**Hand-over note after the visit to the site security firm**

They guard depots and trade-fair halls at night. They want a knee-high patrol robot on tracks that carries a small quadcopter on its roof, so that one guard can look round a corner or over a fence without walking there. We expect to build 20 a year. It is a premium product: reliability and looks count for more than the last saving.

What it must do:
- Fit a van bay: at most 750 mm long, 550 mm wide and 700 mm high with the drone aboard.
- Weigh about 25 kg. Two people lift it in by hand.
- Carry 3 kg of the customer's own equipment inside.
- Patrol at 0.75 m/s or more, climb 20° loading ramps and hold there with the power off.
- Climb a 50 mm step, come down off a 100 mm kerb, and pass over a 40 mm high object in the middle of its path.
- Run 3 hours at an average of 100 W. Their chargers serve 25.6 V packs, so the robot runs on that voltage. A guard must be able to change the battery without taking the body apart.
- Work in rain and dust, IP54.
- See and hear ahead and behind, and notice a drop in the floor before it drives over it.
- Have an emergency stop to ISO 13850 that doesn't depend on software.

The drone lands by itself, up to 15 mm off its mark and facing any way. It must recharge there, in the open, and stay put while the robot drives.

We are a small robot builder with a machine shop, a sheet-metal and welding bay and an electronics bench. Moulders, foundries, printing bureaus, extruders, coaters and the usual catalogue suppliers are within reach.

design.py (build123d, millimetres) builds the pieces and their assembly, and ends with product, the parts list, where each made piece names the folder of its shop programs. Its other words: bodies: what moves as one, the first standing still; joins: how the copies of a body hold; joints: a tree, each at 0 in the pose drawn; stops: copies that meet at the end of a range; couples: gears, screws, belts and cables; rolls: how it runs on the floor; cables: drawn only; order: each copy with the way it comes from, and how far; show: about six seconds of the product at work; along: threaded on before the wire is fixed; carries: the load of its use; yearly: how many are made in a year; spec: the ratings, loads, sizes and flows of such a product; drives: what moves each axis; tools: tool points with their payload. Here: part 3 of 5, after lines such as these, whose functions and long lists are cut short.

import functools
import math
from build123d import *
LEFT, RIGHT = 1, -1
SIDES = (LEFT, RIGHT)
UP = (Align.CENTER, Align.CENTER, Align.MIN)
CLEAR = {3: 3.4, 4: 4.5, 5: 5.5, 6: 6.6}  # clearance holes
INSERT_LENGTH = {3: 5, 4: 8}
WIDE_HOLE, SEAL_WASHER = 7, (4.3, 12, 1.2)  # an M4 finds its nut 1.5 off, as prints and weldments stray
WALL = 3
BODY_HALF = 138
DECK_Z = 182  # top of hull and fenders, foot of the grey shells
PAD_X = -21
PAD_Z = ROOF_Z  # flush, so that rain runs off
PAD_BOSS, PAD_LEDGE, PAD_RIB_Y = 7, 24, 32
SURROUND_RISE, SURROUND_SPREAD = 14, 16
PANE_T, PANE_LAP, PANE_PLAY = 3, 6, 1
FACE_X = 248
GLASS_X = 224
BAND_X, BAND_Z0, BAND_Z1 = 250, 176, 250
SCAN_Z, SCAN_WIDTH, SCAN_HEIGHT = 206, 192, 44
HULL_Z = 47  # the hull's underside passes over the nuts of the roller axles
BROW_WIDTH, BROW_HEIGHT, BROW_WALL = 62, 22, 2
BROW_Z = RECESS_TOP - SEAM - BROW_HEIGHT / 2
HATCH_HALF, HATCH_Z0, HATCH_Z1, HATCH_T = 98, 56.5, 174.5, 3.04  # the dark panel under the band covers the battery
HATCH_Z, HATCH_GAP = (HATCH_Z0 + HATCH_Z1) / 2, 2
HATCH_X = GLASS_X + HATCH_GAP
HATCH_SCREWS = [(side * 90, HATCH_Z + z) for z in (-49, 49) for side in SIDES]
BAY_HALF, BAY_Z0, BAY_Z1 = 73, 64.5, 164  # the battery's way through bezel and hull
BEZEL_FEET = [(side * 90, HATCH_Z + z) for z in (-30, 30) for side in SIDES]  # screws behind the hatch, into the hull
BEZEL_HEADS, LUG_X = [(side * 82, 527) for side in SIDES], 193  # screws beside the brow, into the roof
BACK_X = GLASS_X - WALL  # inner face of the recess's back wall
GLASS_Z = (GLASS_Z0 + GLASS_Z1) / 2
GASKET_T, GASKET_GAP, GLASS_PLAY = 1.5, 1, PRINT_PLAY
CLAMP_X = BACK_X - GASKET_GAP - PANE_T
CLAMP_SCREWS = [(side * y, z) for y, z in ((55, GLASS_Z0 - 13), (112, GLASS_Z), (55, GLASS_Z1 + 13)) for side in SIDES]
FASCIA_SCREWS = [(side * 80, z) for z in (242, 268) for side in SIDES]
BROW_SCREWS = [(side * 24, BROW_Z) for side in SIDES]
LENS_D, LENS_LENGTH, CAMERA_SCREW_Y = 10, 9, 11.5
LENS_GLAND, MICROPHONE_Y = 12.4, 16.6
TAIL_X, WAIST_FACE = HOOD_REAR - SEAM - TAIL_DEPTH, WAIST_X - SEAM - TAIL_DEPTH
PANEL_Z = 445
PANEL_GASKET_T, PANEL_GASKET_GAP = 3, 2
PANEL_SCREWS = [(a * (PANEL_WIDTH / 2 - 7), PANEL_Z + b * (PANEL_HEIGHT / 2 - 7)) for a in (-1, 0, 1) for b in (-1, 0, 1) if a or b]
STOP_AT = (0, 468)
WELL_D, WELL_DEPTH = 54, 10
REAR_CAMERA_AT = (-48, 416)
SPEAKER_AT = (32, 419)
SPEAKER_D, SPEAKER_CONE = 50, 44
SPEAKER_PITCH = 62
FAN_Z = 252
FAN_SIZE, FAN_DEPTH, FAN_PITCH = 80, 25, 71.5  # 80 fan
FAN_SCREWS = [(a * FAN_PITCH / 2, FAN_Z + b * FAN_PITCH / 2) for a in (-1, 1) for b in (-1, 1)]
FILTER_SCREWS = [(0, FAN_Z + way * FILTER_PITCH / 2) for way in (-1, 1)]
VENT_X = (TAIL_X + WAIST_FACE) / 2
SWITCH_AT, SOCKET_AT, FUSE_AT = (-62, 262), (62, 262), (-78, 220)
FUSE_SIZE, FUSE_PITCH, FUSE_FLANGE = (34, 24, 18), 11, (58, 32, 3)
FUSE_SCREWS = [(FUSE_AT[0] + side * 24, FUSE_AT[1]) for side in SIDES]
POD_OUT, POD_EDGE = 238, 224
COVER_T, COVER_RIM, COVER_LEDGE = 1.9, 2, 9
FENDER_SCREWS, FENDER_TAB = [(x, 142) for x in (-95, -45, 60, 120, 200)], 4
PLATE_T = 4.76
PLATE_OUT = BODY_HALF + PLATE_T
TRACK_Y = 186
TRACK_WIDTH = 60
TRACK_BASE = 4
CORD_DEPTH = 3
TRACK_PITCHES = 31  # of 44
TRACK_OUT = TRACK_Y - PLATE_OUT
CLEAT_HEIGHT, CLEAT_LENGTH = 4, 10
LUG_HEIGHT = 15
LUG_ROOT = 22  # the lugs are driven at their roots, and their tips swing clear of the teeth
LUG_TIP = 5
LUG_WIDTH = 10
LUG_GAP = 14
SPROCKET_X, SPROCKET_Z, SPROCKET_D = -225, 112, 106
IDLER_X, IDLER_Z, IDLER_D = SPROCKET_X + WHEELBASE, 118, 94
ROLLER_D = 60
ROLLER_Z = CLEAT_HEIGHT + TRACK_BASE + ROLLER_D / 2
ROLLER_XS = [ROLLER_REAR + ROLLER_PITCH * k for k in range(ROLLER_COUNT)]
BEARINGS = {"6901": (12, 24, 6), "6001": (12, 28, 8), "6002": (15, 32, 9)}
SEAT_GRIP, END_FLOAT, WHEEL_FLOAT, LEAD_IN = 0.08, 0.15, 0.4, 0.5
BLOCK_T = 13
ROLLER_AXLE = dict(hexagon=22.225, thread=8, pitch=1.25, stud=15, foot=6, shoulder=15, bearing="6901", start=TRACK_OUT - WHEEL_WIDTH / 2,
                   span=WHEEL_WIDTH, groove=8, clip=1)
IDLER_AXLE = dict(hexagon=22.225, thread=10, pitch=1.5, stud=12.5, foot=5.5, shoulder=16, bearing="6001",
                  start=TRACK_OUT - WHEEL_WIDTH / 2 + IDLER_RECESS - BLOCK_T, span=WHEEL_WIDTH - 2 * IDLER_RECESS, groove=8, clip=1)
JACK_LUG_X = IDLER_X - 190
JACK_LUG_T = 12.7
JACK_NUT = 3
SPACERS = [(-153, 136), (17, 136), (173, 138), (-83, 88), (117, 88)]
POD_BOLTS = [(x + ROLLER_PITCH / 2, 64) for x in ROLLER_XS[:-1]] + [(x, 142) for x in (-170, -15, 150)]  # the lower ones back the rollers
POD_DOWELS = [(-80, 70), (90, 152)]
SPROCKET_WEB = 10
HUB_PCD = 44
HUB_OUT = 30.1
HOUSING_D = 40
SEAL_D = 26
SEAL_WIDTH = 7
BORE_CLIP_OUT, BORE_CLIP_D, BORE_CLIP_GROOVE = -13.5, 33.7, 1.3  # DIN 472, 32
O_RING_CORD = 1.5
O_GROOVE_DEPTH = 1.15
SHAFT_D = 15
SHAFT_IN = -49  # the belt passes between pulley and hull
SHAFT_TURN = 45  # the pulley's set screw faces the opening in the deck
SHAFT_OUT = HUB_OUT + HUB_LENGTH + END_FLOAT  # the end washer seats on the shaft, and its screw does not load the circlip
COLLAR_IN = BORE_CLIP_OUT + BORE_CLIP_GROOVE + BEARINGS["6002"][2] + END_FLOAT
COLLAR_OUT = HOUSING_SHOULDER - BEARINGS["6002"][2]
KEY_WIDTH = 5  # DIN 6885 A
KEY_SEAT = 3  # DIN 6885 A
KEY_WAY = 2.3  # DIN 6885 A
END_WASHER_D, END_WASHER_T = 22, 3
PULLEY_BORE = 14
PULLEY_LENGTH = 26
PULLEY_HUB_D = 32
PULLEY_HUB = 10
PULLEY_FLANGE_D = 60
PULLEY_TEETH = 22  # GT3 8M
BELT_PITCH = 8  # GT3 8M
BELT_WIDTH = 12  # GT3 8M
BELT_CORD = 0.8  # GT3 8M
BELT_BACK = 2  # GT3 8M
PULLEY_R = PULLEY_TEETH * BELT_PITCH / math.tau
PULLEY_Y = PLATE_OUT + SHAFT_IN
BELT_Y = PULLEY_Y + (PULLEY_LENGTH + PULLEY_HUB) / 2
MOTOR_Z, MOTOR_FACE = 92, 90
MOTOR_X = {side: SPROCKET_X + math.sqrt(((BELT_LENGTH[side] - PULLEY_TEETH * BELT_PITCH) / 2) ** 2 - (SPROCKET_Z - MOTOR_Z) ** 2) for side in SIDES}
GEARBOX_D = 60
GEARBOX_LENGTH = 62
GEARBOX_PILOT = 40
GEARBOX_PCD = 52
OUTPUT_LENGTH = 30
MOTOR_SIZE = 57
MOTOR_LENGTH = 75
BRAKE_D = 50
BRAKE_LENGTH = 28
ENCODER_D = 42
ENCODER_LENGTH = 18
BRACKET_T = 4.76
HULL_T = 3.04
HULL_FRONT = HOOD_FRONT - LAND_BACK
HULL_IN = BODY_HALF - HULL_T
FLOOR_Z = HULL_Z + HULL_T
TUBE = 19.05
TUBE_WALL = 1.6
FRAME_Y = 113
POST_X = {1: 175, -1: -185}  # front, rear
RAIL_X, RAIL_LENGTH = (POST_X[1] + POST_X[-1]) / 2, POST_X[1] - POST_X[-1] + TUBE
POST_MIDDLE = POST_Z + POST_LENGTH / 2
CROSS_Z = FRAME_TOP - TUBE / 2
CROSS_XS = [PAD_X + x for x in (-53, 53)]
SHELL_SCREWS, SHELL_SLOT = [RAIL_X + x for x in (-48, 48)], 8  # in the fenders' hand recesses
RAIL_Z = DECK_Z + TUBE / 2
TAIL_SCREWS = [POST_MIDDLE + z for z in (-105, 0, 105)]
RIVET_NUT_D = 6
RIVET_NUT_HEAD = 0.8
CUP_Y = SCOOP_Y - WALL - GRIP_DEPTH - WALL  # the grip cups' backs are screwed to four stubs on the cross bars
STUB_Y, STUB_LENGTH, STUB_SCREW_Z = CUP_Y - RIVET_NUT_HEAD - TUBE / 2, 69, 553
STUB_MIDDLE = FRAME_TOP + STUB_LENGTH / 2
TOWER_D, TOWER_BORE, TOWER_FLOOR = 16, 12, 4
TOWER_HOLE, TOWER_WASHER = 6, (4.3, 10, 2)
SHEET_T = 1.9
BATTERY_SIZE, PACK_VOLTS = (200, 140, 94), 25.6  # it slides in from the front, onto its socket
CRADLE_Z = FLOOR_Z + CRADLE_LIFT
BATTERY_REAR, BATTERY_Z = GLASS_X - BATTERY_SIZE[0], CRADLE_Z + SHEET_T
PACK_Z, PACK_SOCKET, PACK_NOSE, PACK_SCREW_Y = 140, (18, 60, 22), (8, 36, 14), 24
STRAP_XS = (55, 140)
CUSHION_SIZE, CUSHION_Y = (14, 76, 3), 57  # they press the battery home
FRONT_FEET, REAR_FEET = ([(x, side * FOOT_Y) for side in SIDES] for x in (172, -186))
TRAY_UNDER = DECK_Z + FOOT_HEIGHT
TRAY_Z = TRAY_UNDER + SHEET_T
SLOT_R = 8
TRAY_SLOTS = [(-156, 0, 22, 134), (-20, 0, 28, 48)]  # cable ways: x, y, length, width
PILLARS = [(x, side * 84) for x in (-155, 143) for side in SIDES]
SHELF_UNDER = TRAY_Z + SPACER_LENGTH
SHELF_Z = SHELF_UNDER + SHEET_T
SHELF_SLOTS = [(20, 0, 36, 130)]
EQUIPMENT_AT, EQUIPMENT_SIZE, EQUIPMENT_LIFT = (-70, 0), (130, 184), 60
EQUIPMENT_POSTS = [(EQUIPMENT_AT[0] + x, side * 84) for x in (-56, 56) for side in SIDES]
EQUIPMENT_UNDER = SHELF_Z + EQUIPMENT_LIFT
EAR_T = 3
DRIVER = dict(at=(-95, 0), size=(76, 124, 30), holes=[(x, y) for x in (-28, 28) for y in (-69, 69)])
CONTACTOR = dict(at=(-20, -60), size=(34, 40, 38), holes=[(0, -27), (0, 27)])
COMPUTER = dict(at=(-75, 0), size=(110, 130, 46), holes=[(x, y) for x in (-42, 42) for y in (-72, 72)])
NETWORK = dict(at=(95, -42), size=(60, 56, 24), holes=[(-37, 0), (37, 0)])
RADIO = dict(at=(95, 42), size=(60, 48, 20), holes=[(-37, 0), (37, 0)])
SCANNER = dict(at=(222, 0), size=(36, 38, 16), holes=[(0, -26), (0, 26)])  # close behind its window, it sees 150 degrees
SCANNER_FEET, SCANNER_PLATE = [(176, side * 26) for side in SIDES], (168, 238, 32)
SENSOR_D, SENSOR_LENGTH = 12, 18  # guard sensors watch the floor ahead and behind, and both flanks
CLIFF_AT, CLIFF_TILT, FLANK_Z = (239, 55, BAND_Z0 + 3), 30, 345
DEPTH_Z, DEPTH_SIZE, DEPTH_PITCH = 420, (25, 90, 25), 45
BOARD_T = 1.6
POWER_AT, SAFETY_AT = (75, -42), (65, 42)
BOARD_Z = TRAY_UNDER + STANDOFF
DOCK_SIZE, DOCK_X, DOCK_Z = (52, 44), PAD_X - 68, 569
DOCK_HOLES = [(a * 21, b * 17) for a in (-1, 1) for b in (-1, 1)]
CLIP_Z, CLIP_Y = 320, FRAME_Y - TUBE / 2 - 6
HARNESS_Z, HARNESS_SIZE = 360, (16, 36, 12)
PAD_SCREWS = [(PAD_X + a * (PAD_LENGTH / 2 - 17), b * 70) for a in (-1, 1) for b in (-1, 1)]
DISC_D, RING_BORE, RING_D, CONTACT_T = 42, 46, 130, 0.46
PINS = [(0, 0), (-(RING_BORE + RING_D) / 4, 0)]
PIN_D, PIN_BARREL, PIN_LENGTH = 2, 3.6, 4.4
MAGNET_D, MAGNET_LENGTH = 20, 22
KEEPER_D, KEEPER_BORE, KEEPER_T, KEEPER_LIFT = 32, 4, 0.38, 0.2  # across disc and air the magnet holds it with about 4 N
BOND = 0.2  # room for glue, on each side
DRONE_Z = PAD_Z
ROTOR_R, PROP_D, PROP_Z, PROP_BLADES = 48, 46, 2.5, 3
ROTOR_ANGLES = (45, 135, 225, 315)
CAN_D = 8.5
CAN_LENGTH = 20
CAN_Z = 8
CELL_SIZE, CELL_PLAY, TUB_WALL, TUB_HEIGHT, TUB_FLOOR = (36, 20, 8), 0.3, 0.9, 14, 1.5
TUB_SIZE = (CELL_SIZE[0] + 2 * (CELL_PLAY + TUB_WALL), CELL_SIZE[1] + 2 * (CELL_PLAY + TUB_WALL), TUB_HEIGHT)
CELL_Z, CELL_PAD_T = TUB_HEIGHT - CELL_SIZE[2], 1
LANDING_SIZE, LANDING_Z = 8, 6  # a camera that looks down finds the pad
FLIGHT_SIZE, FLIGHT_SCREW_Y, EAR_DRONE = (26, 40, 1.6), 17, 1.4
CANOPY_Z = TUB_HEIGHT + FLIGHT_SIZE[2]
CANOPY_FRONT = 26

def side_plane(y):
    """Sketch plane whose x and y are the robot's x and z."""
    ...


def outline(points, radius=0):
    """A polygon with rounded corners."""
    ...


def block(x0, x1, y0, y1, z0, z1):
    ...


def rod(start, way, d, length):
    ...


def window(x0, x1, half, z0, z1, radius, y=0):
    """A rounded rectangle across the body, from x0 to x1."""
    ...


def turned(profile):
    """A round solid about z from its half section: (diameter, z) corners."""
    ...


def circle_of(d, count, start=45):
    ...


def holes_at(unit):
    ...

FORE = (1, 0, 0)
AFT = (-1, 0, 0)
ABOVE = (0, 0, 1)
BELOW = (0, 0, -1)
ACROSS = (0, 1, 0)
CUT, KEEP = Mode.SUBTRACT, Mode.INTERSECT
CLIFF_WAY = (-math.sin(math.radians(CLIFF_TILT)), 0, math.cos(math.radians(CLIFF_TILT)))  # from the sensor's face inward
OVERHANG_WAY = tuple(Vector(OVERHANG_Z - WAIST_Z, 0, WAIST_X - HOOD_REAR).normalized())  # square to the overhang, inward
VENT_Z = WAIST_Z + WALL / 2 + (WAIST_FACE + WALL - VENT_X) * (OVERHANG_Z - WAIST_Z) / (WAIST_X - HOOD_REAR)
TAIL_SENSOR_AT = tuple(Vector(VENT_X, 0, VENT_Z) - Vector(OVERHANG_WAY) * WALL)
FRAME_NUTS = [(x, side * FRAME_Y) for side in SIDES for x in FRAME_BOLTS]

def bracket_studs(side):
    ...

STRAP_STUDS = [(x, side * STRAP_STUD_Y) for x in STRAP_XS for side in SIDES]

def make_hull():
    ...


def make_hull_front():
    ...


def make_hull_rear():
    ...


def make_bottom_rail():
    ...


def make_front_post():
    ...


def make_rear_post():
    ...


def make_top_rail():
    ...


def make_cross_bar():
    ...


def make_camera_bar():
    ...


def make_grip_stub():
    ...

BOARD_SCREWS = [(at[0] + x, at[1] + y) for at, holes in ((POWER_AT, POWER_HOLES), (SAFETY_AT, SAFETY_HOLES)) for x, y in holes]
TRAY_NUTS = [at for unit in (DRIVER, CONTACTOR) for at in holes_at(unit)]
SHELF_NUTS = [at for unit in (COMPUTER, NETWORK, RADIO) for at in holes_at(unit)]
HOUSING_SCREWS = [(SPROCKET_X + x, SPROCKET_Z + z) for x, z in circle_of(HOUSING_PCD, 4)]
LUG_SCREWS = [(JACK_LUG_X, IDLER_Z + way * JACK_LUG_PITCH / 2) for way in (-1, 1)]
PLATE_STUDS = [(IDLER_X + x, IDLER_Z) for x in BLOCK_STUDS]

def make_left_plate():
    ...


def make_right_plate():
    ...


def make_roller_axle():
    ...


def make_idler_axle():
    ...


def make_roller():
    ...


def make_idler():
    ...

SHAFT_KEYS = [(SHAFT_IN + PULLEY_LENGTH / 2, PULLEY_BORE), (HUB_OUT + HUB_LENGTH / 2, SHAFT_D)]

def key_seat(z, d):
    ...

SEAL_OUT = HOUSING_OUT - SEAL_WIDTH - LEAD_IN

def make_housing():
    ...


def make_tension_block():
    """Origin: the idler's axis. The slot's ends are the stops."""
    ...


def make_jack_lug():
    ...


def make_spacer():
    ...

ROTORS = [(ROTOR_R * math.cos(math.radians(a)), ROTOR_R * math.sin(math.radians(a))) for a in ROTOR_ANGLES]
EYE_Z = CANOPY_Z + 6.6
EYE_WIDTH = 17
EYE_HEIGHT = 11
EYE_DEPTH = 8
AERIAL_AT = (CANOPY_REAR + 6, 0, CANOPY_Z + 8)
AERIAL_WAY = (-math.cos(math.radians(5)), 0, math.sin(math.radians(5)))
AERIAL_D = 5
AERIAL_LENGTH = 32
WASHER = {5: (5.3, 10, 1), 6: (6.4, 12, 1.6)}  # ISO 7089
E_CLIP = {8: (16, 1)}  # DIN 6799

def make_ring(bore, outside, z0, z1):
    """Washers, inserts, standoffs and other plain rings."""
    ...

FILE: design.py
def make_rivet_nut():
    return turned([(4, -10), (RIVET_NUT_D, -10), (RIVET_NUT_D, 0), (9, 0), (9, RIVET_NUT_HEAD), (4.4, RIVET_NUT_HEAD), (4.4, -3), (4, -3)])


def make_insert(d):
    return make_ring(d, d + 1, -INSERT_LENGTH[d], 0)


def make_bearing_ring(name, inner):
    bore, outside, width = BEARINGS[name]
    race = bore + 0.32 * (outside - bore)
    return make_ring(bore, race, 0, width) if inner else make_ring(race + 0.4, outside, 0, width)


def make_e_clip(groove):
    outside, t = E_CLIP[groove]
    with BuildPart() as clip:
        add(make_ring(groove, outside, 0, t))
        add(block(0, outside, -0.42 * groove, 0.42 * groove, 0, t), mode=CUT)
    return clip.part


def make_circlip(bore, outside, t):
    with BuildPart() as clip:
        add(make_ring(bore, outside, 0, t))
        add(block(0, outside, -1.5, 1.5, 0, t), mode=CUT)
    return clip.part


def make_o_ring(bore):
    with BuildPart() as ring:
        Torus((bore + O_RING_CORD) / 2, O_RING_CORD / 2)
    return ring.part


def make_v_ring():
    """Origin: on the wall that its lip presses."""
    bore = HOUSING_D - 1.2
    return turned([(bore, -7), (47, -7), (48, -3.5), (44, -3), (50, -0.5), (49, 0.4), (bore, -2.2)])


def make_shaft_seal():
    return turned([(SEAL_D + 0.15, 0), (SEAL_D + 0.15, SEAL_WIDTH), (SHAFT_D + 1, SEAL_WIDTH), (SHAFT_D, 2.5), (SHAFT_D, 1.5), (SHAFT_D + 3, 1.5),
                   (SHAFT_D + 3, SEAL_WIDTH - 1.5), (SEAL_D - 3, SEAL_WIDTH - 1.5), (SEAL_D - 3, 0)])


def make_key():
    return key_seat(0, 2 * KEY_SEAT)


# ---------------------------------------------------------------- Belts and bought units

def belt_line(wheels, out):
    """The closed line round wheels (x, y, radius), listed anticlockwise, at a distance outside them."""
    turns = [math.atan2(b[1] - a[1], b[0] - a[0]) - math.acos((a[2] - b[2]) / math.dist(a[:2], b[:2]))
             for a, b in zip(wheels, wheels[1:] + wheels[:1])]
    point = lambda wheel, turn: (wheel[0] + (wheel[2] + out) * math.cos(turn), wheel[1] + (wheel[2] + out) * math.sin(turn))
    edges = []
    for k, here in enumerate(wheels):
        arrive, leave = turns[k - 1], turns[k]
        edges.append(Edge.make_three_point_arc(point(here, arrive), point(here, arrive + (leave - arrive) % math.tau / 2), point(here, leave)))
        edges.append(Edge.make_line(point(here, leave), point(wheels[(k + 1) % len(wheels)], leave)))
    return edges


def stations(edges, count):
    """Places at even steps along a belt line: x along it, y toward its inside."""
    step, along, places = sum(e.length for e in edges) / count, 0, []
    for edge in edges:
        while along < edge.length - 1e-6 and len(places) < count:
            way = edge.tangent_at(along / edge.length)
            places.append(Location(edge.position_at(along / edge.length), math.degrees(math.atan2(way.Y, way.X))))
            along += step
        along -= edge.length
    return places


def band(wheels, thickness):
    return Face(Wire(belt_line(wheels, thickness)), [Wire(belt_line(wheels, 0))])


TRACK_WHEELS = [(SPROCKET_X, SPROCKET_Z, SPROCKET_D / 2), (ROLLER_XS[0], ROLLER_Z, ROLLER_D / 2), (ROLLER_XS[-1], ROLLER_Z, ROLLER_D / 2),
                (IDLER_X, IDLER_Z, IDLER_D / 2)]


def make_track():
    """Its x and y are the robot's x and z."""
    cords = belt_line(TRACK_WHEELS, CORD_DEPTH)
    root, tread = CORD_DEPTH - 1, CORD_DEPTH - TRACK_BASE
    lug = outline([(-LUG_ROOT / 2, root), (LUG_ROOT / 2, root), (LUG_TIP / 2, CORD_DEPTH + LUG_HEIGHT), (-LUG_TIP / 2, CORD_DEPTH + LUG_HEIGHT)])
    cleat = outline([(-CLEAT_LENGTH / 2 - 1, tread + 1.5), (-CLEAT_LENGTH / 2 + 1, tread - CLEAT_HEIGHT),
                     (CLEAT_LENGTH / 2 - 1, tread - CLEAT_HEIGHT), (CLEAT_LENGTH / 2 + 1, tread + 1.5)])
    with BuildPart() as track:
        with BuildSketch():
            add(band(TRACK_WHEELS, TRACK_BASE))
            with Locations(stations(cords, 2 * TRACK_PITCHES)):
                add(cleat)
        extrude(amount=TRACK_WIDTH / 2, both=True)
        for row in (LUG_GAP / 2, -LUG_GAP / 2 - LUG_WIDTH):
            with BuildSketch(Plane.XY.offset(row)), Locations(stations(cords, TRACK_PITCHES)):
                add(lug)
            extrude(amount=LUG_WIDTH)
    return track.part


def make_transfer_belt(length):
    """Origin: the sprocket shaft's axis, with the motor along x."""
    wheels = [(0, 0, PULLEY_R - BELT_CORD), ((length - PULLEY_TEETH * BELT_PITCH) / 2, 0, PULLEY_R - BELT_CORD)]
    with BuildPart() as belt:
        extrude(band(wheels, BELT_BACK), amount=BELT_WIDTH / 2, both=True)
    return belt.part


SET_SCREW = (4, 8)
SET_SCREW_Z = PULLEY_HUB / 2


def make_pulley():
    tip = PULLEY_R - BELT_CORD
    with BuildPart() as pulley:
        with BuildSketch(Plane.XY.offset(PULLEY_HUB + 1)):
            Circle(tip)
            with PolarLocations(tip - 0.9, PULLEY_TEETH):
                Circle(2.5, mode=CUT)
        extrude(amount=PULLEY_LENGTH - PULLEY_HUB - 2)
        add([rod((0, 0, 0), ABOVE, PULLEY_HUB_D, PULLEY_HUB), rod((0, 0, PULLEY_HUB), ABOVE, PULLEY_FLANGE_D, 1),
             rod((0, 0, PULLEY_LENGTH), BELOW, PULLEY_FLANGE_D, 1)])
        add([rod((0, 0, 0), ABOVE, PULLEY_BORE, PULLEY_LENGTH), block(0, PULLEY_BORE / 2 + KEY_WAY, -KEY_WIDTH / 2, KEY_WIDTH / 2, 0, PULLEY_LENGTH)],
            mode=CUT)
        add(rod((0, 0, SET_SCREW_Z), (0, 1, 0), SET_SCREW[0], PULLEY_HUB_D / 2), mode=CUT)
    return pulley.part


MOTOR_END = GEARBOX_LENGTH + MOTOR_LENGTH
OUTPUT_KEY = PULLEY_Y - MOTOR_FACE + PULLEY_LENGTH / 2 - 1


def make_gearbox():
    """The gearmotor's parts share one origin: the gearbox's face, with the shaft along z."""
    with BuildPart() as gearbox:
        add(turned([(0, -GEARBOX_LENGTH), (GEARBOX_D, -GEARBOX_LENGTH), (GEARBOX_D, -50), (GEARBOX_D - 2, -50), (GEARBOX_D - 2, -18),
                    (GEARBOX_D, -18), (GEARBOX_D, 0), (GEARBOX_PILOT, 0), (GEARBOX_PILOT, 3), (0, 3)]))
        add([rod((0, 0, 3), BELOW, 17.1, 23), rod((0, 0, -20), BELOW, 44, 36),
             rod((0, 0, -GEARBOX_LENGTH), ABOVE, 8.1, 10)] + [rod((x, y, 0), BELOW, 5, 10) for x, y in circle_of(GEARBOX_PCD, 4)], mode=CUT)
    return gearbox.part


def make_gearbox_shaft():
    seat = PULLEY_Y - MOTOR_FACE
    with BuildPart() as shaft:
        add(turned([(0, -52), (42, -52), (42, -20.1), (17, -20.1), (17, seat), (PULLEY_BORE, seat), (PULLEY_BORE, OUTPUT_LENGTH - LEAD_IN),
                    (PULLEY_BORE - 2 * LEAD_IN, OUTPUT_LENGTH), (0, OUTPUT_LENGTH)]))
        add([key_seat(OUTPUT_KEY, PULLEY_BORE), rod((0, 0, -52), ABOVE, 12.4, 15.2)], mode=CUT)
    return shaft.part


def make_motor():
    with BuildPart() as motor:
        with BuildSketch(Plane.XY.offset(-GEARBOX_LENGTH)) as case:
            Rectangle(MOTOR_SIZE, MOTOR_SIZE)
            chamfer(case.vertices(), 8)
        extrude(amount=-MOTOR_LENGTH)
        add(block(-8, 8, -MOTOR_SIZE / 2 - 6, MOTOR_SIZE / 2 + 6, -MOTOR_END + 4, -MOTOR_END + 20))  # plugs
        add([rod((0, 0, 0), BELOW, 8.1, MOTOR_END), rod((0, 0, -GEARBOX_LENGTH - 12), BELOW, 27, MOTOR_LENGTH - 24)], mode=CUT)
    return motor.part


def make_motor_rotor():
    """From the encoder's disc through brake disc and magnets to the sun gear."""
    brake, disc = -MOTOR_END - BRAKE_LENGTH, -MOTOR_END - BRAKE_LENGTH - 8
    with BuildPart() as rotor:
        add([rod((0, 0, disc), ABOVE, 8, -37 - disc), rod((0, 0, -GEARBOX_LENGTH - 12.1), BELOW, 26, MOTOR_LENGTH - 24.2)])
        add([rod((0, 0, -MOTOR_END - 5), BELOW, 38, 3), rod((0, 0, brake - 7), BELOW, 26, 1), rod((0, 0, -37), BELOW, 12, 16)])
    return rotor.part


def make_brake():
    start, end = -MOTOR_END, -MOTOR_END - BRAKE_LENGTH
    return turned([(9, start), (BRAKE_D, start), (BRAKE_D, end + 2), (BRAKE_D - 4, end), (9, end), (9, start - 8.2), (40, start - 8.2),
                   (40, start - 4.8), (9, start - 4.8)])


def make_encoder():
    start = -MOTOR_END - BRAKE_LENGTH
    return turned([(30, start), (ENCODER_D, start), (ENCODER_D, start - ENCODER_LENGTH + 2), (ENCODER_D - 4, start - ENCODER_LENGTH),
                   (0, start - ENCODER_LENGTH), (0, start - 10), (30, start - 10)])


def make_battery():
    """Origin: the middle of its lower rear edge."""
    length, width, height = BATTERY_SIZE
    plug = PACK_Z - BATTERY_Z
    with BuildPart() as pack:
        add(block(0, length, -width / 2, width / 2, 0, height))
        fillet(pack.edges(), 4)
        add(window(0, PACK_NOSE[0], PACK_SOCKET[1] / 2, plug - 9, plug + 9, 2), mode=CUT)  # its keyed plug
        add([window(length - 22, length, 42, 24, 52, 4), window(length - 22, length - 5, 42, 24, 66, 4)], mode=CUT)  # its handle
    return pack.part


def make_battery_socket():
    """Origin: the middle of the face that lies on the cradle's wall."""
    with BuildPart() as socket:
        add(window(-PACK_SOCKET[0], 0, PACK_SOCKET[1] / 2, -PACK_SOCKET[2] / 2, PACK_SOCKET[2] / 2, 2))
        add(window(0, SHEET_T + PACK_NOSE[0], PACK_NOSE[1] / 2, -PACK_NOSE[2] / 2, PACK_NOSE[2] / 2, 3))
        chamfer(socket.faces().sort_by(Axis.X)[-1].edges(), 2)
        add([rod((0, side * PACK_SCREW_Y, 0), AFT, 4, 9) for side in SIDES], mode=CUT)
    return socket.part


def eared_case(unit, hole=CLEAR[4], fins=0, sockets=()):
    """A bought unit on two ears. sockets: (x0, x1, y0, y1, z0, z1)."""
    length, width, height = unit["size"]
    reach_x, reach_y = (max(abs(at[k]) for at in unit["holes"]) + 6 for k in (0, 1))
    with BuildPart() as case:
        with BuildSketch():
            RectangleRounded(max(length, 2 * reach_x), max(width, 2 * reach_y), 3)
            with Locations(unit["holes"]):
                Circle(hole / 2, mode=CUT)
        extrude(amount=EAR_T)
        with BuildSketch():
            RectangleRounded(length, width, 3)
        extrude(amount=height)
        if fins:
            with BuildSketch(Plane.XY.offset(height)), GridLocations(1, (width - 10) / fins, 1, fins):
                Rectangle(length, (width - 10) / fins - 2.5)
            extrude(amount=-8, mode=CUT)
        if sockets:
            add([block(*socket) for socket in sockets])
    return case.part


def make_motor_driver():
    half = DRIVER["size"][0] / 2
    return eared_case(DRIVER, fins=12,
                      sockets=[(-half - 6, 0, -56, -6, 6, 20), (-half - 6, 0, 6, 56, 6, 20), (0, half + 6, -30, 4, 6, 20),
                               (0, half + 6, 14, 34, 6, 20)])


def make_contactor():
    height = CONTACTOR["size"][2]
    return eared_case(CONTACTOR, sockets=[(-13, -3, -7, 7, height, height + 8), (3, 13, -7, 7, height, height + 8), (0, 21, -5, 5, 22, 30)])


def make_fuse_holder():
    """Origin: on the wall's outer face; its lid, along z, comes off by hand."""
    width, height, depth = FUSE_SIZE
    with BuildPart() as holder:
        with BuildSketch():
            RectangleRounded(*FUSE_FLANGE[:2], 4)
            with Locations([(y - FUSE_AT[0], 0) for y, z in FUSE_SCREWS]):
                Circle(CLEAR[4] / 2, mode=CUT)
        extrude(amount=FUSE_FLANGE[2])
        with BuildSketch():
            RectangleRounded(width, height, 2)
        extrude(amount=-depth)
        with BuildSketch():
            RectangleRounded(width + 2, height + 2, 3)
        extrude(amount=12)
    return holder.part


def make_computer():
    half = COMPUTER["size"][0] / 2
    return eared_case(COMPUTER, fins=14, sockets=[(0, half + 3, -56, 56, 8, 22), (-half - 3, 0, -56, 56, 8, 22)])


def make_network_switch():
    return eared_case(NETWORK, sockets=[(-NETWORK["size"][0] / 2 - 2, 0, -24, 24, 9, 22)])


def make_radio():
    height = RADIO["size"][2]
    with BuildPart() as radio:
        add(eared_case(RADIO, sockets=[(-RADIO["size"][0] / 2 - 2, 0, -20, 20, 9, 18)]))
        add([rod((16, y, height), ABOVE, 8, 95) for y in (-14, 14)])  # aerials
    return radio.part


def make_scanner():
    with BuildPart() as scanner:
        add(eared_case(SCANNER, CLEAR[3]))
        add(turned([(0, SCANNER["size"][2]), (35, SCANNER["size"][2]), (35, 31), (30, 34), (0, 34)]))
    return scanner.part


def make_depth_camera():
    """Origin: the middle of its back; it looks along z."""
    depth, width, height = DEPTH_SIZE
    with BuildPart() as camera:
        with BuildSketch():
            SlotOverall(width, height)
        extrude(amount=depth)
        add([rod((x, 0, depth), BELOW, 9, 1) for x in (-30, -10, 20, 32)] + [rod((side * DEPTH_PITCH / 2, 0, 0), ABOVE, 3, 6) for side in SIDES],
            mode=CUT)
    return camera.part

def make_camera():
    """Origin: the front of its board; it looks along z."""
    with BuildPart() as camera:
        with BuildSketch():
            RectangleRounded(30, 14, 2)
            with GridLocations(2 * CAMERA_SCREW_Y, 1, 2, 1):
                Circle(1.2, mode=CUT)
        extrude(amount=-BOARD_T)
        add([rod((0, 0, 0), ABOVE, LENS_D, LENS_LENGTH), block(-5, 5, -3, 3, -BOARD_T - 4, 0)])
        add(turned([(0, LENS_LENGTH - 1), (6, LENS_LENGTH - 1), (8, LENS_LENGTH), (0, LENS_LENGTH)]), mode=CUT)
    return camera.part


def make_speaker():
    with BuildPart() as speaker:
        with BuildSketch():
            SlotOverall(SPEAKER_PITCH + 9, 10)
            with GridLocations(SPEAKER_PITCH, 1, 2, 1):
                Circle(CLEAR[3] / 2, mode=CUT)
        extrude(amount=2)
        add(turned([(0, -4), (SPEAKER_D, -4), (SPEAKER_D, 3), (28, 12), (28, 18), (0, 18)]))
        add(turned([(0, -4), (SPEAKER_CONE, -4), (14, 2), (0, 2)]), mode=CUT)
    return speaker.part


def make_stop_button():
    """Origin: on the floor of the panel's well."""
    return turned([(0, -16), (22, -16), (22, 0), (30, 0), (30, 8), (20, 8), (20, 14), (40, 14), (40, 20), (34, 25), (18, 28), (0, 28)])


def make_stop_contacts():
    with BuildPart() as contacts:
        add([rod((0, 0, -WALL), BELOW, 30, 6), block(-15, 15, -15, 15, -42, -WALL - 6)])
        add(rod((0, 0, -WALL), BELOW, 22, 15), mode=CUT)
    return contacts.part


def make_main_switch():
    """Origin: on the wall's inner face; z points out through it."""
    with BuildPart() as switch:
        add([block(-15, 15, -9, 9, -24, 0), turned([(0, 0), (12, 0), (12, 11), (4, 11), (6, 27), (4, 29), (0, 29)])])
    return switch.part


def make_charge_socket():
    """Origin: on the wall's outer face."""
    return turned([(0, -16), (10, -16), (10, -11), (16, -11), (16, 0), (20, 0), (20, 2), (15, 2), (15, 7), (12, 7), (12, -4), (0, -4)])


def make_socket_cap():
    return turned([(14.7, 2), (19, 2), (19, 9), (0, 9), (0, 7), (14.7, 7)])


def make_edge_trim(length, width):
    """Grommet strip round a cable way; z = 0 is the sheet's underside."""
    with BuildPart() as trim:
        with BuildSketch(Plane.XY.offset(-1)):
            RectangleRounded(length + 4, width + 4, SLOT_R + 2)
            RectangleRounded(length - 2, width - 2, SLOT_R - 1, mode=CUT)
        extrude(amount=SHEET_T + 2)
        with BuildSketch():
            RectangleRounded(length + 6, width + 6, SLOT_R)
            RectangleRounded(length, width, SLOT_R, mode=CUT)
        extrude(amount=SHEET_T, mode=CUT)
    return trim.part


def make_disc(d, t):
    return turned([(0, 0), (d, 0), (d, t), (0, t)])


def make_fan():
    with BuildPart() as fan:
        with BuildSketch():
            RectangleRounded(FAN_SIZE, FAN_SIZE, 4)
            Circle(FAN_SIZE / 2 - 2, mode=CUT)
            with GridLocations(FAN_PITCH, FAN_PITCH, 2, 2):
                Circle(3.8 / 2, mode=CUT)
            Circle(16)
        extrude(amount=FAN_DEPTH)
        for k in range(7):
            add(block(14, FAN_SIZE / 2 - 1.5, -8, 8, -0.6, 0.6).rotate(Axis.X, 40).moved(Location((0, 0, FAN_DEPTH / 2))).rotate(Axis.Z, 360 * k / 7))
    return fan.part


def make_cable_clip():
    with BuildPart() as clip:
        add([block(-8, 8, -7, 7, 0, 1.5), block(-5.5, 5.5, -3, 3, 0, 11.5)])
        add(rod((0, -7, 6), (0, 1, 0), 8, 14), mode=CUT)
    return clip.part


def make_harness_plug():
    """Plug and socket, mated along y."""
    width, length, height = HARNESS_SIZE
    with BuildPart() as plug:
        Box(width, length, height, align=UP)
        add(block(-3, 3, -10, 4, height, height + 2))  # its latch
    return plug.part


def make_guard_sensor():
    """Origin: its face; it looks along -z."""
    return turned([(0, 0), (SENSOR_D, 0), (SENSOR_D, SENSOR_LENGTH - 4), (8, SENSOR_LENGTH - 4), (8, SENSOR_LENGTH), (0, SENSOR_LENGTH)])


def make_spring_contact():
    """Origin: its tip, pressed in by the drone's weight."""
    return turned([(0, 0), (0.8, 0), (1.2, 0.3), (1.2, 1), (PIN_D, 1), (PIN_D, PIN_BARREL), (1, PIN_BARREL), (1, PIN_LENGTH), (0, PIN_LENGTH)])


def make_landing_camera():
    """Origin: the root of its lens, which looks down."""
    with BuildPart() as camera:
        Box(LANDING_SIZE, LANDING_SIZE, 5, align=UP)
        add(rod((0, 0, 0), BELOW, 5, 3))
    return camera.part


def make_drone_motor():
    return turned([(1.06, 0), (CAN_D, 0), (CAN_D, CAN_LENGTH - 0.5), (CAN_D - 1, CAN_LENGTH), (0, CAN_LENGTH), (0, 15), (5.7, 15), (5.7, 2),
                   (1.06, 2)])


def make_drone_rotor():
    return turned([(0, PROP_Z - CAN_Z), (1, PROP_Z - CAN_Z), (1, 2.1), (5.5, 2.1), (5.5, 14.9), (0, 14.9)])


def make_propeller(hand):
    with BuildPart() as blade:
        with BuildSketch(Plane.XY.offset(-0.3)), Locations((PROP_D / 4 + 0.4, 0)):
            Ellipse(PROP_D / 4 - 0.4, 4)
        extrude(amount=0.6)
    with BuildPart() as propeller:
        add(rod((0, 0, 0), ABOVE, 4, 4.5))
        add([blade.part.rotate(Axis.X, 20 * hand).moved(Location((0, 0, 2.2))).rotate(Axis.Z, 360 * k / PROP_BLADES) for k in range(PROP_BLADES)])
        add(rod((0, 0, 0), ABOVE, 1, 4.5), mode=CUT)  # sold as a push fit, and drawn as fitted
    return propeller.part


def make_flight_board():
    with BuildPart() as board:
        with BuildSketch():
            RectangleRounded(*FLIGHT_SIZE[:2], 5)
            with GridLocations(1, 2 * FLIGHT_SCREW_Y, 1, 2):
                Circle(1.2, mode=CUT)
        extrude(amount=FLIGHT_SIZE[2])
        add(block(-9, 9, -8, 8, 0, FLIGHT_SIZE[2] + 2))
    return board.part


def make_drone_cell():
    with BuildPart() as cell:
        Box(*CELL_SIZE, align=UP)
        fillet(cell.edges().filter_by(Axis.X), 2)
    return cell.part


def make_drone_camera():
    with BuildPart() as camera:
        add([block(-EYE_DEPTH, 0.6, -EYE_WIDTH / 2, EYE_WIDTH / 2, -EYE_HEIGHT / 2, EYE_HEIGHT / 2), rod((0, 0, 0), FORE, 8, 4)])
    return camera.part


def make_drone_aerial():
    return turned([(0, 0), (AERIAL_D, 0), (AERIAL_D, 16), (2.5, AERIAL_LENGTH), (0, AERIAL_LENGTH)])


# ---------------------------------------------------------------- Where each copy stands; left before right

def at(point, z=ABOVE, x=None):
    return Location(Plane(point, x or ((0, 1, 0) if abs(z[0]) > 0.5 else FORE), z))


def pod(side, x, z, out=0, way=1):
    """On a pod, `out` beyond its side plate, pointing outward or inward."""
    return at((x, side * (PLATE_OUT + out), z), (0, side * way, 0))


def on_housing(side, out):
    return at((SPROCKET_X, side * (PLATE_OUT + out), SPROCKET_Z), (0, side, 0), (-side, 0, 0))


def on_shaft(side, out, x=0, y=0):
    return on_housing(side, out) * Rotation(0, 0, side * SHAFT_TURN) * Location((x, y, 0))


def on_motor(side, out=0, x=0, y=0):
    return at((MOTOR_X[side], side * (MOTOR_FACE + out), MOTOR_Z), (0, side, 0), (-side, 0, 0)) * Location((x, y, 0))


def sideways(y):
    return Location(side_plane(y))


def on_drone(x=0, y=0, z=0, way=ABOVE):
    return at((PAD_X + x, y, DRONE_Z + z), way)


def seats(size):
    """How far out the two bearings of an axle begin."""
    return size["start"], size["start"] + size["span"] - BEARINGS[size["bearing"]][2]


HERE = [Location()]
ROLLERS = [(side, x) for side in SIDES for x in ROLLER_XS]
PULLEYS = [place for side in SIDES for place in (on_shaft(side, SHAFT_IN), on_motor(side, PULLEY_Y - MOTOR_FACE))]
DRIVE_SEATS = (COLLAR_IN - BEARINGS["6002"][2], COLLAR_OUT)
HARNESS_POSTS = [(POST_X[1], RIGHT), (POST_X[-1], LEFT)]  # for the hood, and for the rear bezel
TOWERS = [(HULL_FRONT, y, z) for y, z in BEZEL_FEET] + [(LUG_X, y, z) for y, z in BEZEL_HEADS]
PANE_Y = BODY_HALF + SURROUND_RISE - PANE_T
INNER_WALL = TUBE / 2 - TUBE_WALL
CAMERA_WALLS = [(FACE_X - 1 - BROW_WALL, 0, BROW_Z, 1), (TAIL_X + WALL, *REAR_CAMERA_AT, -1)]  # inner face, and the way it looks
CAMERAS = [at((x - way * (LENS_LENGTH - 2), y, z), (way, 0, 0)) for x, y, z, way in CAMERA_WALLS]
SPEAKER_SCREWS = [(SPEAKER_AT[0] + side * SPEAKER_PITCH / 2, SPEAKER_AT[1]) for side in SIDES]
FLOOR_STUDS = bracket_studs(LEFT) + bracket_studs(RIGHT)

PLACES = {
    # hull and frame
    "Hull": HERE, "Hull front": HERE, "Hull rear": HERE,
    "Pod nut": [at((x, side * HULL_IN, z), (0, -side, 0)) for side in SIDES for x, z in POD_BOLTS],
    "Frame nut": [at((x, y, DECK_Z - HULL_T), BELOW) for x, y in FRAME_NUTS],
    "Foot stud": [at((x, y, DECK_Z - HULL_T)) for x, y in FRONT_FEET + REAR_FEET],
    "Tray foot": [at((x, y, DECK_Z)) for x, y in FRONT_FEET + REAR_FEET],
    "Scanner nut": [at((x, y, DECK_Z - HULL_T), BELOW) for x, y in SCANNER_FEET] + [at((x, y, DECK_Z), BELOW) for x, y in holes_at(SCANNER)],
    "Bezel nut": [at((HULL_FRONT - HULL_T, y, z), AFT) for y, z in BEZEL_FEET],
    "Floor stud": [at((x, y, HULL_Z)) for x, y in FLOOR_STUDS],
    "Cradle stud": [at((x, y, HULL_Z)) for x, y in STRAP_STUDS],
    "Bottom rail": [at((RAIL_X, side * FRAME_Y, RAIL_Z), (-side, 0, 0), ABOVE) for side in SIDES],
    **{name: [at((POST_X[end], side * FRAME_Y, POST_MIDDLE), ABOVE, (end, 0, 0)) for side in SIDES]
       for name, end in (("Front post", 1), ("Rear post", -1))},
    "Top rail": [at((RAIL_X, side * FRAME_Y, CROSS_Z), FORE, ABOVE) for side in SIDES],
    "Cross bar": [at((x, 0, CROSS_Z), ACROSS, ABOVE) for x in CROSS_XS],
    "Camera bar": [at((POST_X[1], 0, DEPTH_Z), ACROSS, FORE)],
    "Grip stub": [at((x, side * STUB_Y, STUB_MIDDLE), ABOVE, (0, side, 0)) for side in SIDES for x in CROSS_XS],
    "Rivet nut": [at((POST_X[-1] - TUBE / 2, side * FRAME_Y, z), AFT) for side in SIDES for z in TAIL_SCREWS],
    "Rail nut": [at((x, side * (FRAME_Y + TUBE / 2), RAIL_Z), (0, side, 0)) for side in SIDES for x in SHELL_SCREWS],
    "Stub nut": [at((x, side * (STUB_Y + TUBE / 2), STUB_SCREW_Z), (0, side, 0)) for side in SIDES for x in CROSS_XS],
    "Frame bolt": [at((x, y, DECK_Z + TUBE_WALL)) for x, y in FRAME_NUTS],
    **{name: [at((x, side * (FRAME_Y - TUBE / 2), z), (0, -side, 0)) for x, side in HARNESS_POSTS]
       for name, z in (("Cable clip", CLIP_Z), ("Harness plug", HARNESS_Z))},
    # pods
    "Left side plate": [sideways(PLATE_OUT)], "Right side plate": [sideways(-BODY_HALF)],
    "Dowel": [pod(side, x, z, -PLATE_T - HULL_T) for side in SIDES for x, z in POD_DOWELS],
    "Pod bolt": [pod(side, x, z) for side in SIDES for x, z in POD_BOLTS],
    "Spacer": [pod(side, x, z) for side in SIDES for x, z in SPACERS],
    "Spacer screw": [pod(side, x, z, -PLATE_T, -1) for side in SIDES for x, z in SPACERS],
    "Track": [sideways(side * TRACK_Y) for side in SIDES],
    "Roller axle": [pod(side, x, ROLLER_Z) for side, x in ROLLERS],
    "Axle nut": [pod(side, x, ROLLER_Z, -PLATE_T, -1) for side, x in ROLLERS],
    "Roller": [pod(side, x, ROLLER_Z, TRACK_OUT) for side, x in ROLLERS],
    "Roller bearing": [pod(side, x, ROLLER_Z, out) for side, x in ROLLERS for out in seats(ROLLER_AXLE)],
    "Roller clip": [pod(side, x, ROLLER_Z, ROLLER_AXLE["start"] + ROLLER_AXLE["span"] + WHEEL_FLOAT) for side, x in ROLLERS],
    "Tension block": [pod(side, IDLER_X, IDLER_Z) for side in SIDES],
    "Tension stud": [pod(side, x, z, -PLATE_T) for side in SIDES for x, z in PLATE_STUDS],
    "Tension washer": [pod(side, x, z, BLOCK_T) for side in SIDES for x, z in PLATE_STUDS],
    "Tension nut": [pod(side, x, z, BLOCK_T + WASHER[6][2]) for side in SIDES for x, z in PLATE_STUDS],
    "Jack lug": [pod(side, JACK_LUG_X, IDLER_Z) for side in SIDES],
    "Lug screw": [pod(side, x, z, -PLATE_T, -1) for side in SIDES for x, z in LUG_SCREWS],
    "Jack screw": [at((JACK_LUG_X - JACK_LUG_T / 2, side * (PLATE_OUT + BLOCK_T / 2), IDLER_Z), AFT) for side in SIDES],
    "Jack nut": [at((JACK_LUG_X + JACK_LUG_T / 2 + END_FLOAT + k * JACK_NUT, side * (PLATE_OUT + BLOCK_T / 2), IDLER_Z), FORE, ABOVE)
                 for side in SIDES for k in (0, 1)],  # two, jammed
    "Idler axle": [pod(side, IDLER_X, IDLER_Z, BLOCK_T) for side in SIDES],
    "Idler": [pod(side, IDLER_X, IDLER_Z, TRACK_OUT) for side in SIDES],
    "Idler bearing": [pod(side, IDLER_X, IDLER_Z, BLOCK_T + out) for side in SIDES for out in seats(IDLER_AXLE)],
    "Idler clip": [pod(side, IDLER_X, IDLER_Z, BLOCK_T + IDLER_AXLE["start"] + IDLER_AXLE["span"] + WHEEL_FLOAT) for side in SIDES],
    # sprocket drives
    "Bearing housing": [on_housing(side, 0) for side in SIDES],
    "Housing screw": [pod(side, x, z, -PLATE_T, -1) for side in SIDES for x, z in HOUSING_SCREWS],
    "Housing O-ring": [on_housing(side, O_GROOVE_DEPTH / 2) for side in SIDES],
    "Shaft seal": [on_housing(side, SEAL_OUT) for side in SIDES],
    "Hull seal": [on_housing(side, -PLATE_T - HULL_T) for side in SIDES],
    "Drive bearing": [on_housing(side, out) for side in SIDES for out in DRIVE_SEATS],
    "Bore circlip": [on_housing(side, BORE_CLIP_OUT) for side in SIDES],
    "Drive shaft": [on_shaft(side, 0) for side in SIDES],
    "Shaft circlip": [on_shaft(side, HUB_OUT - 1) for side in SIDES],
    "Key": [place for side in SIDES
            for place in [on_shaft(side, z, d / 2 - KEY_SEAT) for z, d in SHAFT_KEYS] + [on_motor(side, OUTPUT_KEY, PULLEY_BORE / 2 - KEY_SEAT)]],
    "Hub": [on_shaft(side, HUB_OUT) for side in SIDES],
    "Sprocket": [on_shaft(side, TRACK_OUT) for side in SIDES],
    "Sprocket washer": [on_shaft(side, TRACK_OUT + SPROCKET_WEB / 2, *xy) for side in SIDES for xy in circle_of(HUB_PCD, 4)],
    "Sprocket screw": [on_shaft(side, TRACK_OUT + SPROCKET_WEB / 2 + WASHER[5][2], *xy) for side in SIDES for xy in circle_of(HUB_PCD, 4)],
    "End washer": [on_shaft(side, SHAFT_OUT) for side in SIDES],
    "End screw": [on_shaft(side, SHAFT_OUT + END_WASHER_T) for side in SIDES],
    "Pulley": PULLEYS,
    "Set screw": [place * at((0, PULLEY_BORE / 2 + SET_SCREW[1], SET_SCREW_Z), (0, 1, 0)) for place in PULLEYS],
    **{name: [at((SPROCKET_X, side * BELT_Y, SPROCKET_Z), (0, -1, 0), (MOTOR_X[side] - SPROCKET_X, 0, MOTOR_Z - SPROCKET_Z))]
       for name, side in (("Long belt", LEFT), ("Short belt", RIGHT))},
    "Gearmotor": [on_motor(side) for side in SIDES],
    "Gearbox screw": [on_motor(side, BRACKET_T, *xy) for side in SIDES for xy in circle_of(GEARBOX_PCD, 4)],
    "Motor bracket": [at((MOTOR_X[side], side * MOTOR_FACE, FLOOR_Z), ABOVE, (side, 0, 0)) for side in SIDES],
    "Bracket washer": [at((x, y, FLOOR_Z + BRACKET_T)) for x, y in FLOOR_STUDS],
    "Bracket nut": [at((x, y, FLOOR_Z + BRACKET_T + WASHER[5][2])) for x, y in FLOOR_STUDS],
    # battery and electronics
    "Cradle spacer": [at((x, y, FLOOR_Z)) for x, y in STRAP_STUDS],
    "Battery cradle": [at((0, 0, CRADLE_Z))], "Battery": [at((BATTERY_REAR, 0, BATTERY_Z))],
    "Battery socket": [at((BATTERY_REAR - SHEET_T, 0, PACK_Z))],
    "Socket screw": [at((BATTERY_REAR, side * PACK_SCREW_Y, PACK_Z), FORE) for side in SIDES],
    "Battery strap": [at((x, 0, BATTERY_Z)) for x in STRAP_XS],
    "Strap nut": [at((x, y, BATTERY_Z + SHEET_T)) for x, y in STRAP_STUDS],
    "Scanner plate": [at((0, 0, DECK_Z))], "Range scanner": [at((*SCANNER["at"], DECK_Z + SHEET_T))],
    "Scanner screw": [at((x, y, DECK_Z + SHEET_T + ear)) for places, ear in ((SCANNER_FEET, 0), (holes_at(SCANNER), EAR_T)) for x, y in places],
    "Tray": [at((0, 0, TRAY_UNDER))],
    "Rear trim": [at((*TRAY_SLOTS[0][:2], TRAY_UNDER))], "Riser trim": [at((*TRAY_SLOTS[1][:2], TRAY_UNDER))],
    "Shelf trim": [at((*SHELF_SLOTS[0][:2], SHELF_UNDER))],
    "Tray screw": [at((x, y, TRAY_Z)) for x, y in FRONT_FEET + REAR_FEET],
    "Tray nut": [at((x, y, TRAY_UNDER), BELOW) for x, y in TRAY_NUTS],
    "Tray unit screw": [at((x, y, TRAY_Z + EAR_T)) for x, y in TRAY_NUTS],
    "Motor driver": [at((*DRIVER["at"], TRAY_Z))], "Contactor": [at((*CONTACTOR["at"], TRAY_Z))],
    "Standoff": [at((x, y, TRAY_UNDER)) for x, y in BOARD_SCREWS],
    "Power board": [at((*POWER_AT, BOARD_Z))], "Safety board": [at((*SAFETY_AT, BOARD_Z))],
    "Board screw": [at((x, y, BOARD_Z + BOARD_T)) for x, y in BOARD_SCREWS],
    "Pillar": [at((x, y, TRAY_Z)) for x, y in PILLARS],
    "Pillar screw": [at((x, y, TRAY_UNDER), BELOW) for x, y in PILLARS],
    "Sensor shelf": [at((0, 0, SHELF_UNDER))],
    "Shelf screw": [at((x, y, SHELF_Z)) for x, y in PILLARS],
    "Shelf nut": [at((x, y, SHELF_UNDER), BELOW) for x, y in SHELF_NUTS],
    "Shelf unit screw": [at((x, y, SHELF_Z + EAR_T)) for x, y in SHELF_NUTS],
    "Equipment post": [at((x, y, SHELF_Z)) for x, y in EQUIPMENT_POSTS],
    "Post screw": [at((x, y, SHELF_UNDER), BELOW) for x, y in EQUIPMENT_POSTS],
    "Equipment plate": [at((*EQUIPMENT_AT, EQUIPMENT_UNDER))],
    "Equipment screw": [at((x, y, EQUIPMENT_UNDER + SHEET_T)) for x, y in EQUIPMENT_POSTS],
    "Computer": [at((*COMPUTER["at"], SHELF_Z))], "Network switch": [at((*NETWORK["at"], SHELF_Z))], "Radio": [at((*RADIO["at"], SHELF_Z))],
    "Depth camera": [at((POST_X[1] + TUBE / 2, 0, DEPTH_Z), FORE)],
    "Depth camera screw": [at((POST_X[1] + INNER_WALL, side * DEPTH_PITCH / 2, DEPTH_Z), AFT) for side in SIDES],
    # grey body
    "Left shell": HERE, "Right shell": HERE, "Roof": HERE, "Foot tape": HERE, "Front tape": HERE, "Rear tape": HERE,
    "Side panel": [sideways(BODY_HALF + SURROUND_RISE), sideways(PANE_T - BODY_HALF - SURROUND_RISE)],
    **{name: [at((x, side * (y + out), z), (0, side, 0)) for side in SIDES for x in xs]
       for kind, xs, y, z in (("Shell", SHELL_SCREWS, BODY_HALF, RAIL_Z), ("Grip", CROSS_XS, CUP_Y + WALL, STUB_SCREW_Z))
       for name, out in ((f"{kind} washer", 0), (f"{kind} screw", SEAL_WASHER[2]))},
    "Roof insert": [at((LUG_X, y, z), FORE) for y, z in BEZEL_HEADS],
    "Grip cup": [Location(), at((2 * PAD_X, 0, 0), ABOVE, AFT)],
    "Guard sensor": [at((PAD_X, side * PANE_Y, FLANK_Z), (0, -side, 0)) for side in SIDES]
                    + [at(CLIFF_AT, CLIFF_WAY, ACROSS), at(TAIL_SENSOR_AT, OVERHANG_WAY, ACROSS)],
    "Landing pad": [at((PAD_X, 0, PAD_Z))], "Contact disc": [on_drone(z=-CONTACT_T)], "Contact ring": [on_drone(z=-CONTACT_T)],
    "Pad insert": [at((x, y, PAD_Z - PAD_BOSS), BELOW) for x, y in PAD_SCREWS] + [at((DOCK_X + x, y, DOCK_Z), BELOW) for x, y in DOCK_HOLES],
    "Pad screw": [at((x, y, PAD_Z - PAD_BOSS - WALL), BELOW) for x, y in PAD_SCREWS],
    "Pad magnet": [on_drone(z=-CONTACT_T - BOND / 2 - MAGNET_LENGTH)],
    "Dock board": [at((DOCK_X, 0, DOCK_Z), BELOW)],
    "Dock screw": [at((DOCK_X + x, y, DOCK_Z - BOARD_T), BELOW) for x, y in DOCK_HOLES],
    # front and rear
    "Front bezel": HERE, "Fascia": HERE, "Camera pod": HERE, "Rear bezel": HERE, "Service panel": HERE,
    **{name: [at((x + TOWER_FLOOR + out, y, z), FORE) for x, y, z in TOWERS] for name, out in (("Bezel washer", 0), ("Bezel screw", TOWER_WASHER[2]))},
    **{name: [at((POST_X[-1] - TUBE / 2 - RIVET_NUT_HEAD - TOWER_FLOOR - out, side * FRAME_Y, z), AFT) for side in SIDES for z in TAIL_SCREWS]
       for name, out in (("Tail washer", 0), ("Tail screw", TOWER_WASHER[2]))},
    "Window gasket": [at((BACK_X - GASKET_T, 0, GLASS_Z), FORE)],
    "Main window": [at((CLAMP_X, 0, GLASS_Z), FORE)],
    "Window clamp": [at((CLAMP_X - SHEET_T, 0, GLASS_Z), FORE)],
    "Clamp insert": [at((CLAMP_X, y, z), AFT) for y, z in CLAMP_SCREWS],
    "Clamp screw": [at((CLAMP_X - SHEET_T, y, z), AFT) for y, z in CLAMP_SCREWS],
    "Scanner window": [at((BAND_X - PANE_T - 1, 0, SCAN_Z), FORE)],
    "Battery hatch": [at((HATCH_X, 0, HATCH_Z), FORE)], "Hatch gasket": [at((HATCH_X, 0, (BAY_Z0 + BAY_Z1) / 2), AFT)],
    "Hatch cushion": [at((HATCH_X, side * CUSHION_Y, BATTERY_Z + BATTERY_SIZE[2] / 2), AFT) for side in SIDES],
    "Hatch insert": [at((HATCH_X, y, z), FORE) for y, z in HATCH_SCREWS],
    "Hatch screw": [at((HATCH_X + HATCH_T, y, z), FORE) for y, z in HATCH_SCREWS],
    "Fascia insert": [at((GLASS_X, y, z), AFT) for y, z in FASCIA_SCREWS],
    "Fascia screw": [at((BACK_X, y, z), AFT) for y, z in FASCIA_SCREWS],
    "Brow insert": [at((GLASS_X, y, z), AFT) for y, z in BROW_SCREWS],
    "Brow screw": [at((BACK_X, y, z), AFT) for y, z in BROW_SCREWS],
    "Camera": CAMERAS,
    "Lens O-ring": [at((x - way * O_RING_CORD / 2, y, z), FORE) for x, y, z, way in CAMERA_WALLS],
    "Microphone vent": [at((x, y + MICROPHONE_Y, z), (-way, 0, 0)) for x, y, z, way in CAMERA_WALLS],
    "Panel gasket": [at((TAIL_X + WALL + PANEL_GASKET_GAP, 0, PANEL_Z), AFT)],
    "Speaker gasket": [at((TAIL_X + WALL, *SPEAKER_AT), FORE)],
    "Vent mat": [at((VENT_X, 0, VENT_Z), OVERHANG_WAY, (OVERHANG_WAY[2], 0, -OVERHANG_WAY[0]))],
    "Camera screw": [place * at((side * CAMERA_SCREW_Y, 0, -BOARD_T), BELOW) for place in CAMERAS for side in SIDES],
    "Rear insert": [at((TAIL_X + WALL, y, z), AFT) for y, z in PANEL_SCREWS] + [at((WAIST_FACE, y, z), AFT) for y, z in FILTER_SCREWS + FUSE_SCREWS],
    "Panel screw": [at((TAIL_X, y, z), AFT) for y, z in PANEL_SCREWS],
    "Stop button": [at((TAIL_X + WELL_DEPTH, *STOP_AT), AFT)],
    "Speaker": [at((TAIL_X + WALL + 5, *SPEAKER_AT), FORE)],
    "Speaker insert": [at((TAIL_X + WALL + 5, y, z), FORE) for y, z in SPEAKER_SCREWS],
    "Speaker screw": [at((TAIL_X + WALL + 7, y, z), FORE) for y, z in SPEAKER_SCREWS],
    "Fan": [at((WAIST_FACE + WALL, 0, FAN_Z), FORE)],
    "Fan screw": [at((WAIST_FACE, y, z), AFT) for y, z in FAN_SCREWS],
    "Filter cover": [at((WAIST_FACE, 0, FAN_Z), AFT)], "Filter": [at((WAIST_FACE + 1, 0, FAN_Z), AFT)],
    "Filter screw": [at((WAIST_FACE - WALL, y, z), AFT) for y, z in FILTER_SCREWS],
    "Main switch": [at((WAIST_FACE + WALL, *SWITCH_AT), AFT)], "Switch nut": [at((WAIST_FACE, *SWITCH_AT), AFT)],
    "Charge socket": [at((WAIST_FACE, *SOCKET_AT), AFT)], "Socket nut": [at((WAIST_FACE + WALL, *SOCKET_AT), FORE)],
    "Socket cap": [at((WAIST_FACE, *SOCKET_AT), AFT)],
    "Fuse holder": [at((WAIST_FACE, *FUSE_AT), AFT)], "Fuse screw": [at((WAIST_FACE - FUSE_FLANGE[2], y, z), AFT) for y, z in FUSE_SCREWS],
    # shrouds
    "Left fender": HERE, "Left fender nose": HERE, "Right fender": HERE, "Right fender nose": HERE,
    "Fender screw": [pod(side, x, z, FENDER_TAB) for side in SIDES for x, z in FENDER_SCREWS],
    "Pod cover": [sideways(POD_OUT), sideways(COVER_T - POD_OUT)],
    "Cover screw": [pod(side, x, z, POD_OUT - PLATE_OUT) for side in SIDES for x, z in SPACERS],
    # drone
    "Drone frame": [on_drone()], "Drone canopy": [on_drone()],
    "Drone motor": [on_drone(x, y, CAN_Z) for x, y in ROTORS],
    "Left propeller": [on_drone(x, y, PROP_Z) * Rotation(0, 0, 90 + a) for (x, y), a in list(zip(ROTORS, ROTOR_ANGLES))[0::2]],
    "Right propeller": [on_drone(x, y, PROP_Z) * Rotation(0, 0, 90 + a) for (x, y), a in list(zip(ROTORS, ROTOR_ANGLES))[1::2]],
    "Flight board": [on_drone(z=TUB_HEIGHT)], "Drone cell": [on_drone(z=CELL_Z)],
    "Drone screw": [on_drone(0, side * FLIGHT_SCREW_Y, CANOPY_Z + EAR_DRONE) for side in SIDES],
    "Drone camera": [on_drone(CANOPY_FRONT, 0, EYE_Z)], "Drone aerial": [on_drone(*AERIAL_AT, AERIAL_WAY)],
    "Cell pad": [on_drone(z=CELL_Z - CELL_PAD_T)], "Landing camera": [on_drone((TUB_SIZE[0] + LANDING_SIZE) / 2, 0, LANDING_Z)],
    "Drone keeper": [on_drone(z=KEEPER_LIFT)], "Spring contact": [on_drone(x, y) for x, y in PINS],
}
for unit, parts in (("Roller bearing", ("Roller inner ring", "Roller outer ring")), ("Idler bearing", ("Idler inner ring", "Idler outer ring")),
                    ("Drive bearing", ("Drive inner ring", "Drive outer ring")),
                    ("Gearmotor", ("Gearbox", "Gearbox shaft", "Drive motor", "Motor rotor", "Holding brake", "Encoder")),
                    ("Stop button", ("Stop button", "Stop contacts")), ("Drone motor", ("Drone motor", "Drone rotor"))):
    PLACES.update(dict.fromkeys(parts, PLACES.pop(unit)))


def copies(name, piece):
    return [place * piece for place in PLACES[name]]


def every(*names):
    return [f"{name}-{k + 1}" for name in names for k in range(len(PLACES[name]))]


def share(name, k, among=2):
    """The k-th of equal shares of a piece's copies."""
    count = len(PLACES[name]) // among
    return every(name)[k * count:(k + 1) * count]


def of(side, *names):
    return [copy for name in names for copy in share(name, SIDES.index(side))]


if __name__ == "__main__":
    assembly = Compound(children=[
        *copies("Hull", make_hull()),  # Hull
        *copies("Hull front", make_hull_front()),  # Hull front
        *copies("Hull rear", make_hull_rear()),  # Hull rear
        *copies("Bottom rail", make_bottom_rail()),  # Bottom rail
        *copies("Front post", make_front_post()),  # Front post
        *copies("Rear post", make_rear_post()),  # Rear post
        *copies("Top rail", make_top_rail()),  # Top rail
        *copies("Cross bar", make_cross_bar()),  # Cross bar
        *copies("Camera bar", make_camera_bar()),  # Camera bar
        *copies("Grip stub", make_grip_stub()),  # Grip stub
        *copies("Left side plate", make_left_plate()),  # Left side plate
        *copies("Right side plate", make_right_plate()),  # Right side plate
        *copies("Spacer", make_spacer()),  # Spacer
        *copies("Pillar", make_spacer()),  # Pillar
        *copies("Roller axle", make_roller_axle()),  # Roller axle
        *copies("Roller", make_roller()),  # Roller
        *copies("Idler axle", make_idler_axle()),  # Idler axle

        *copies("Idler", make_idler()),  # Idler
        *copies("Tension block", make_tension_block()),  # Tension block
        *copies("Jack lug", make_jack_lug()),  # Jack lug
        *copies("Bearing housing", make_housing()),  # Bearing housing
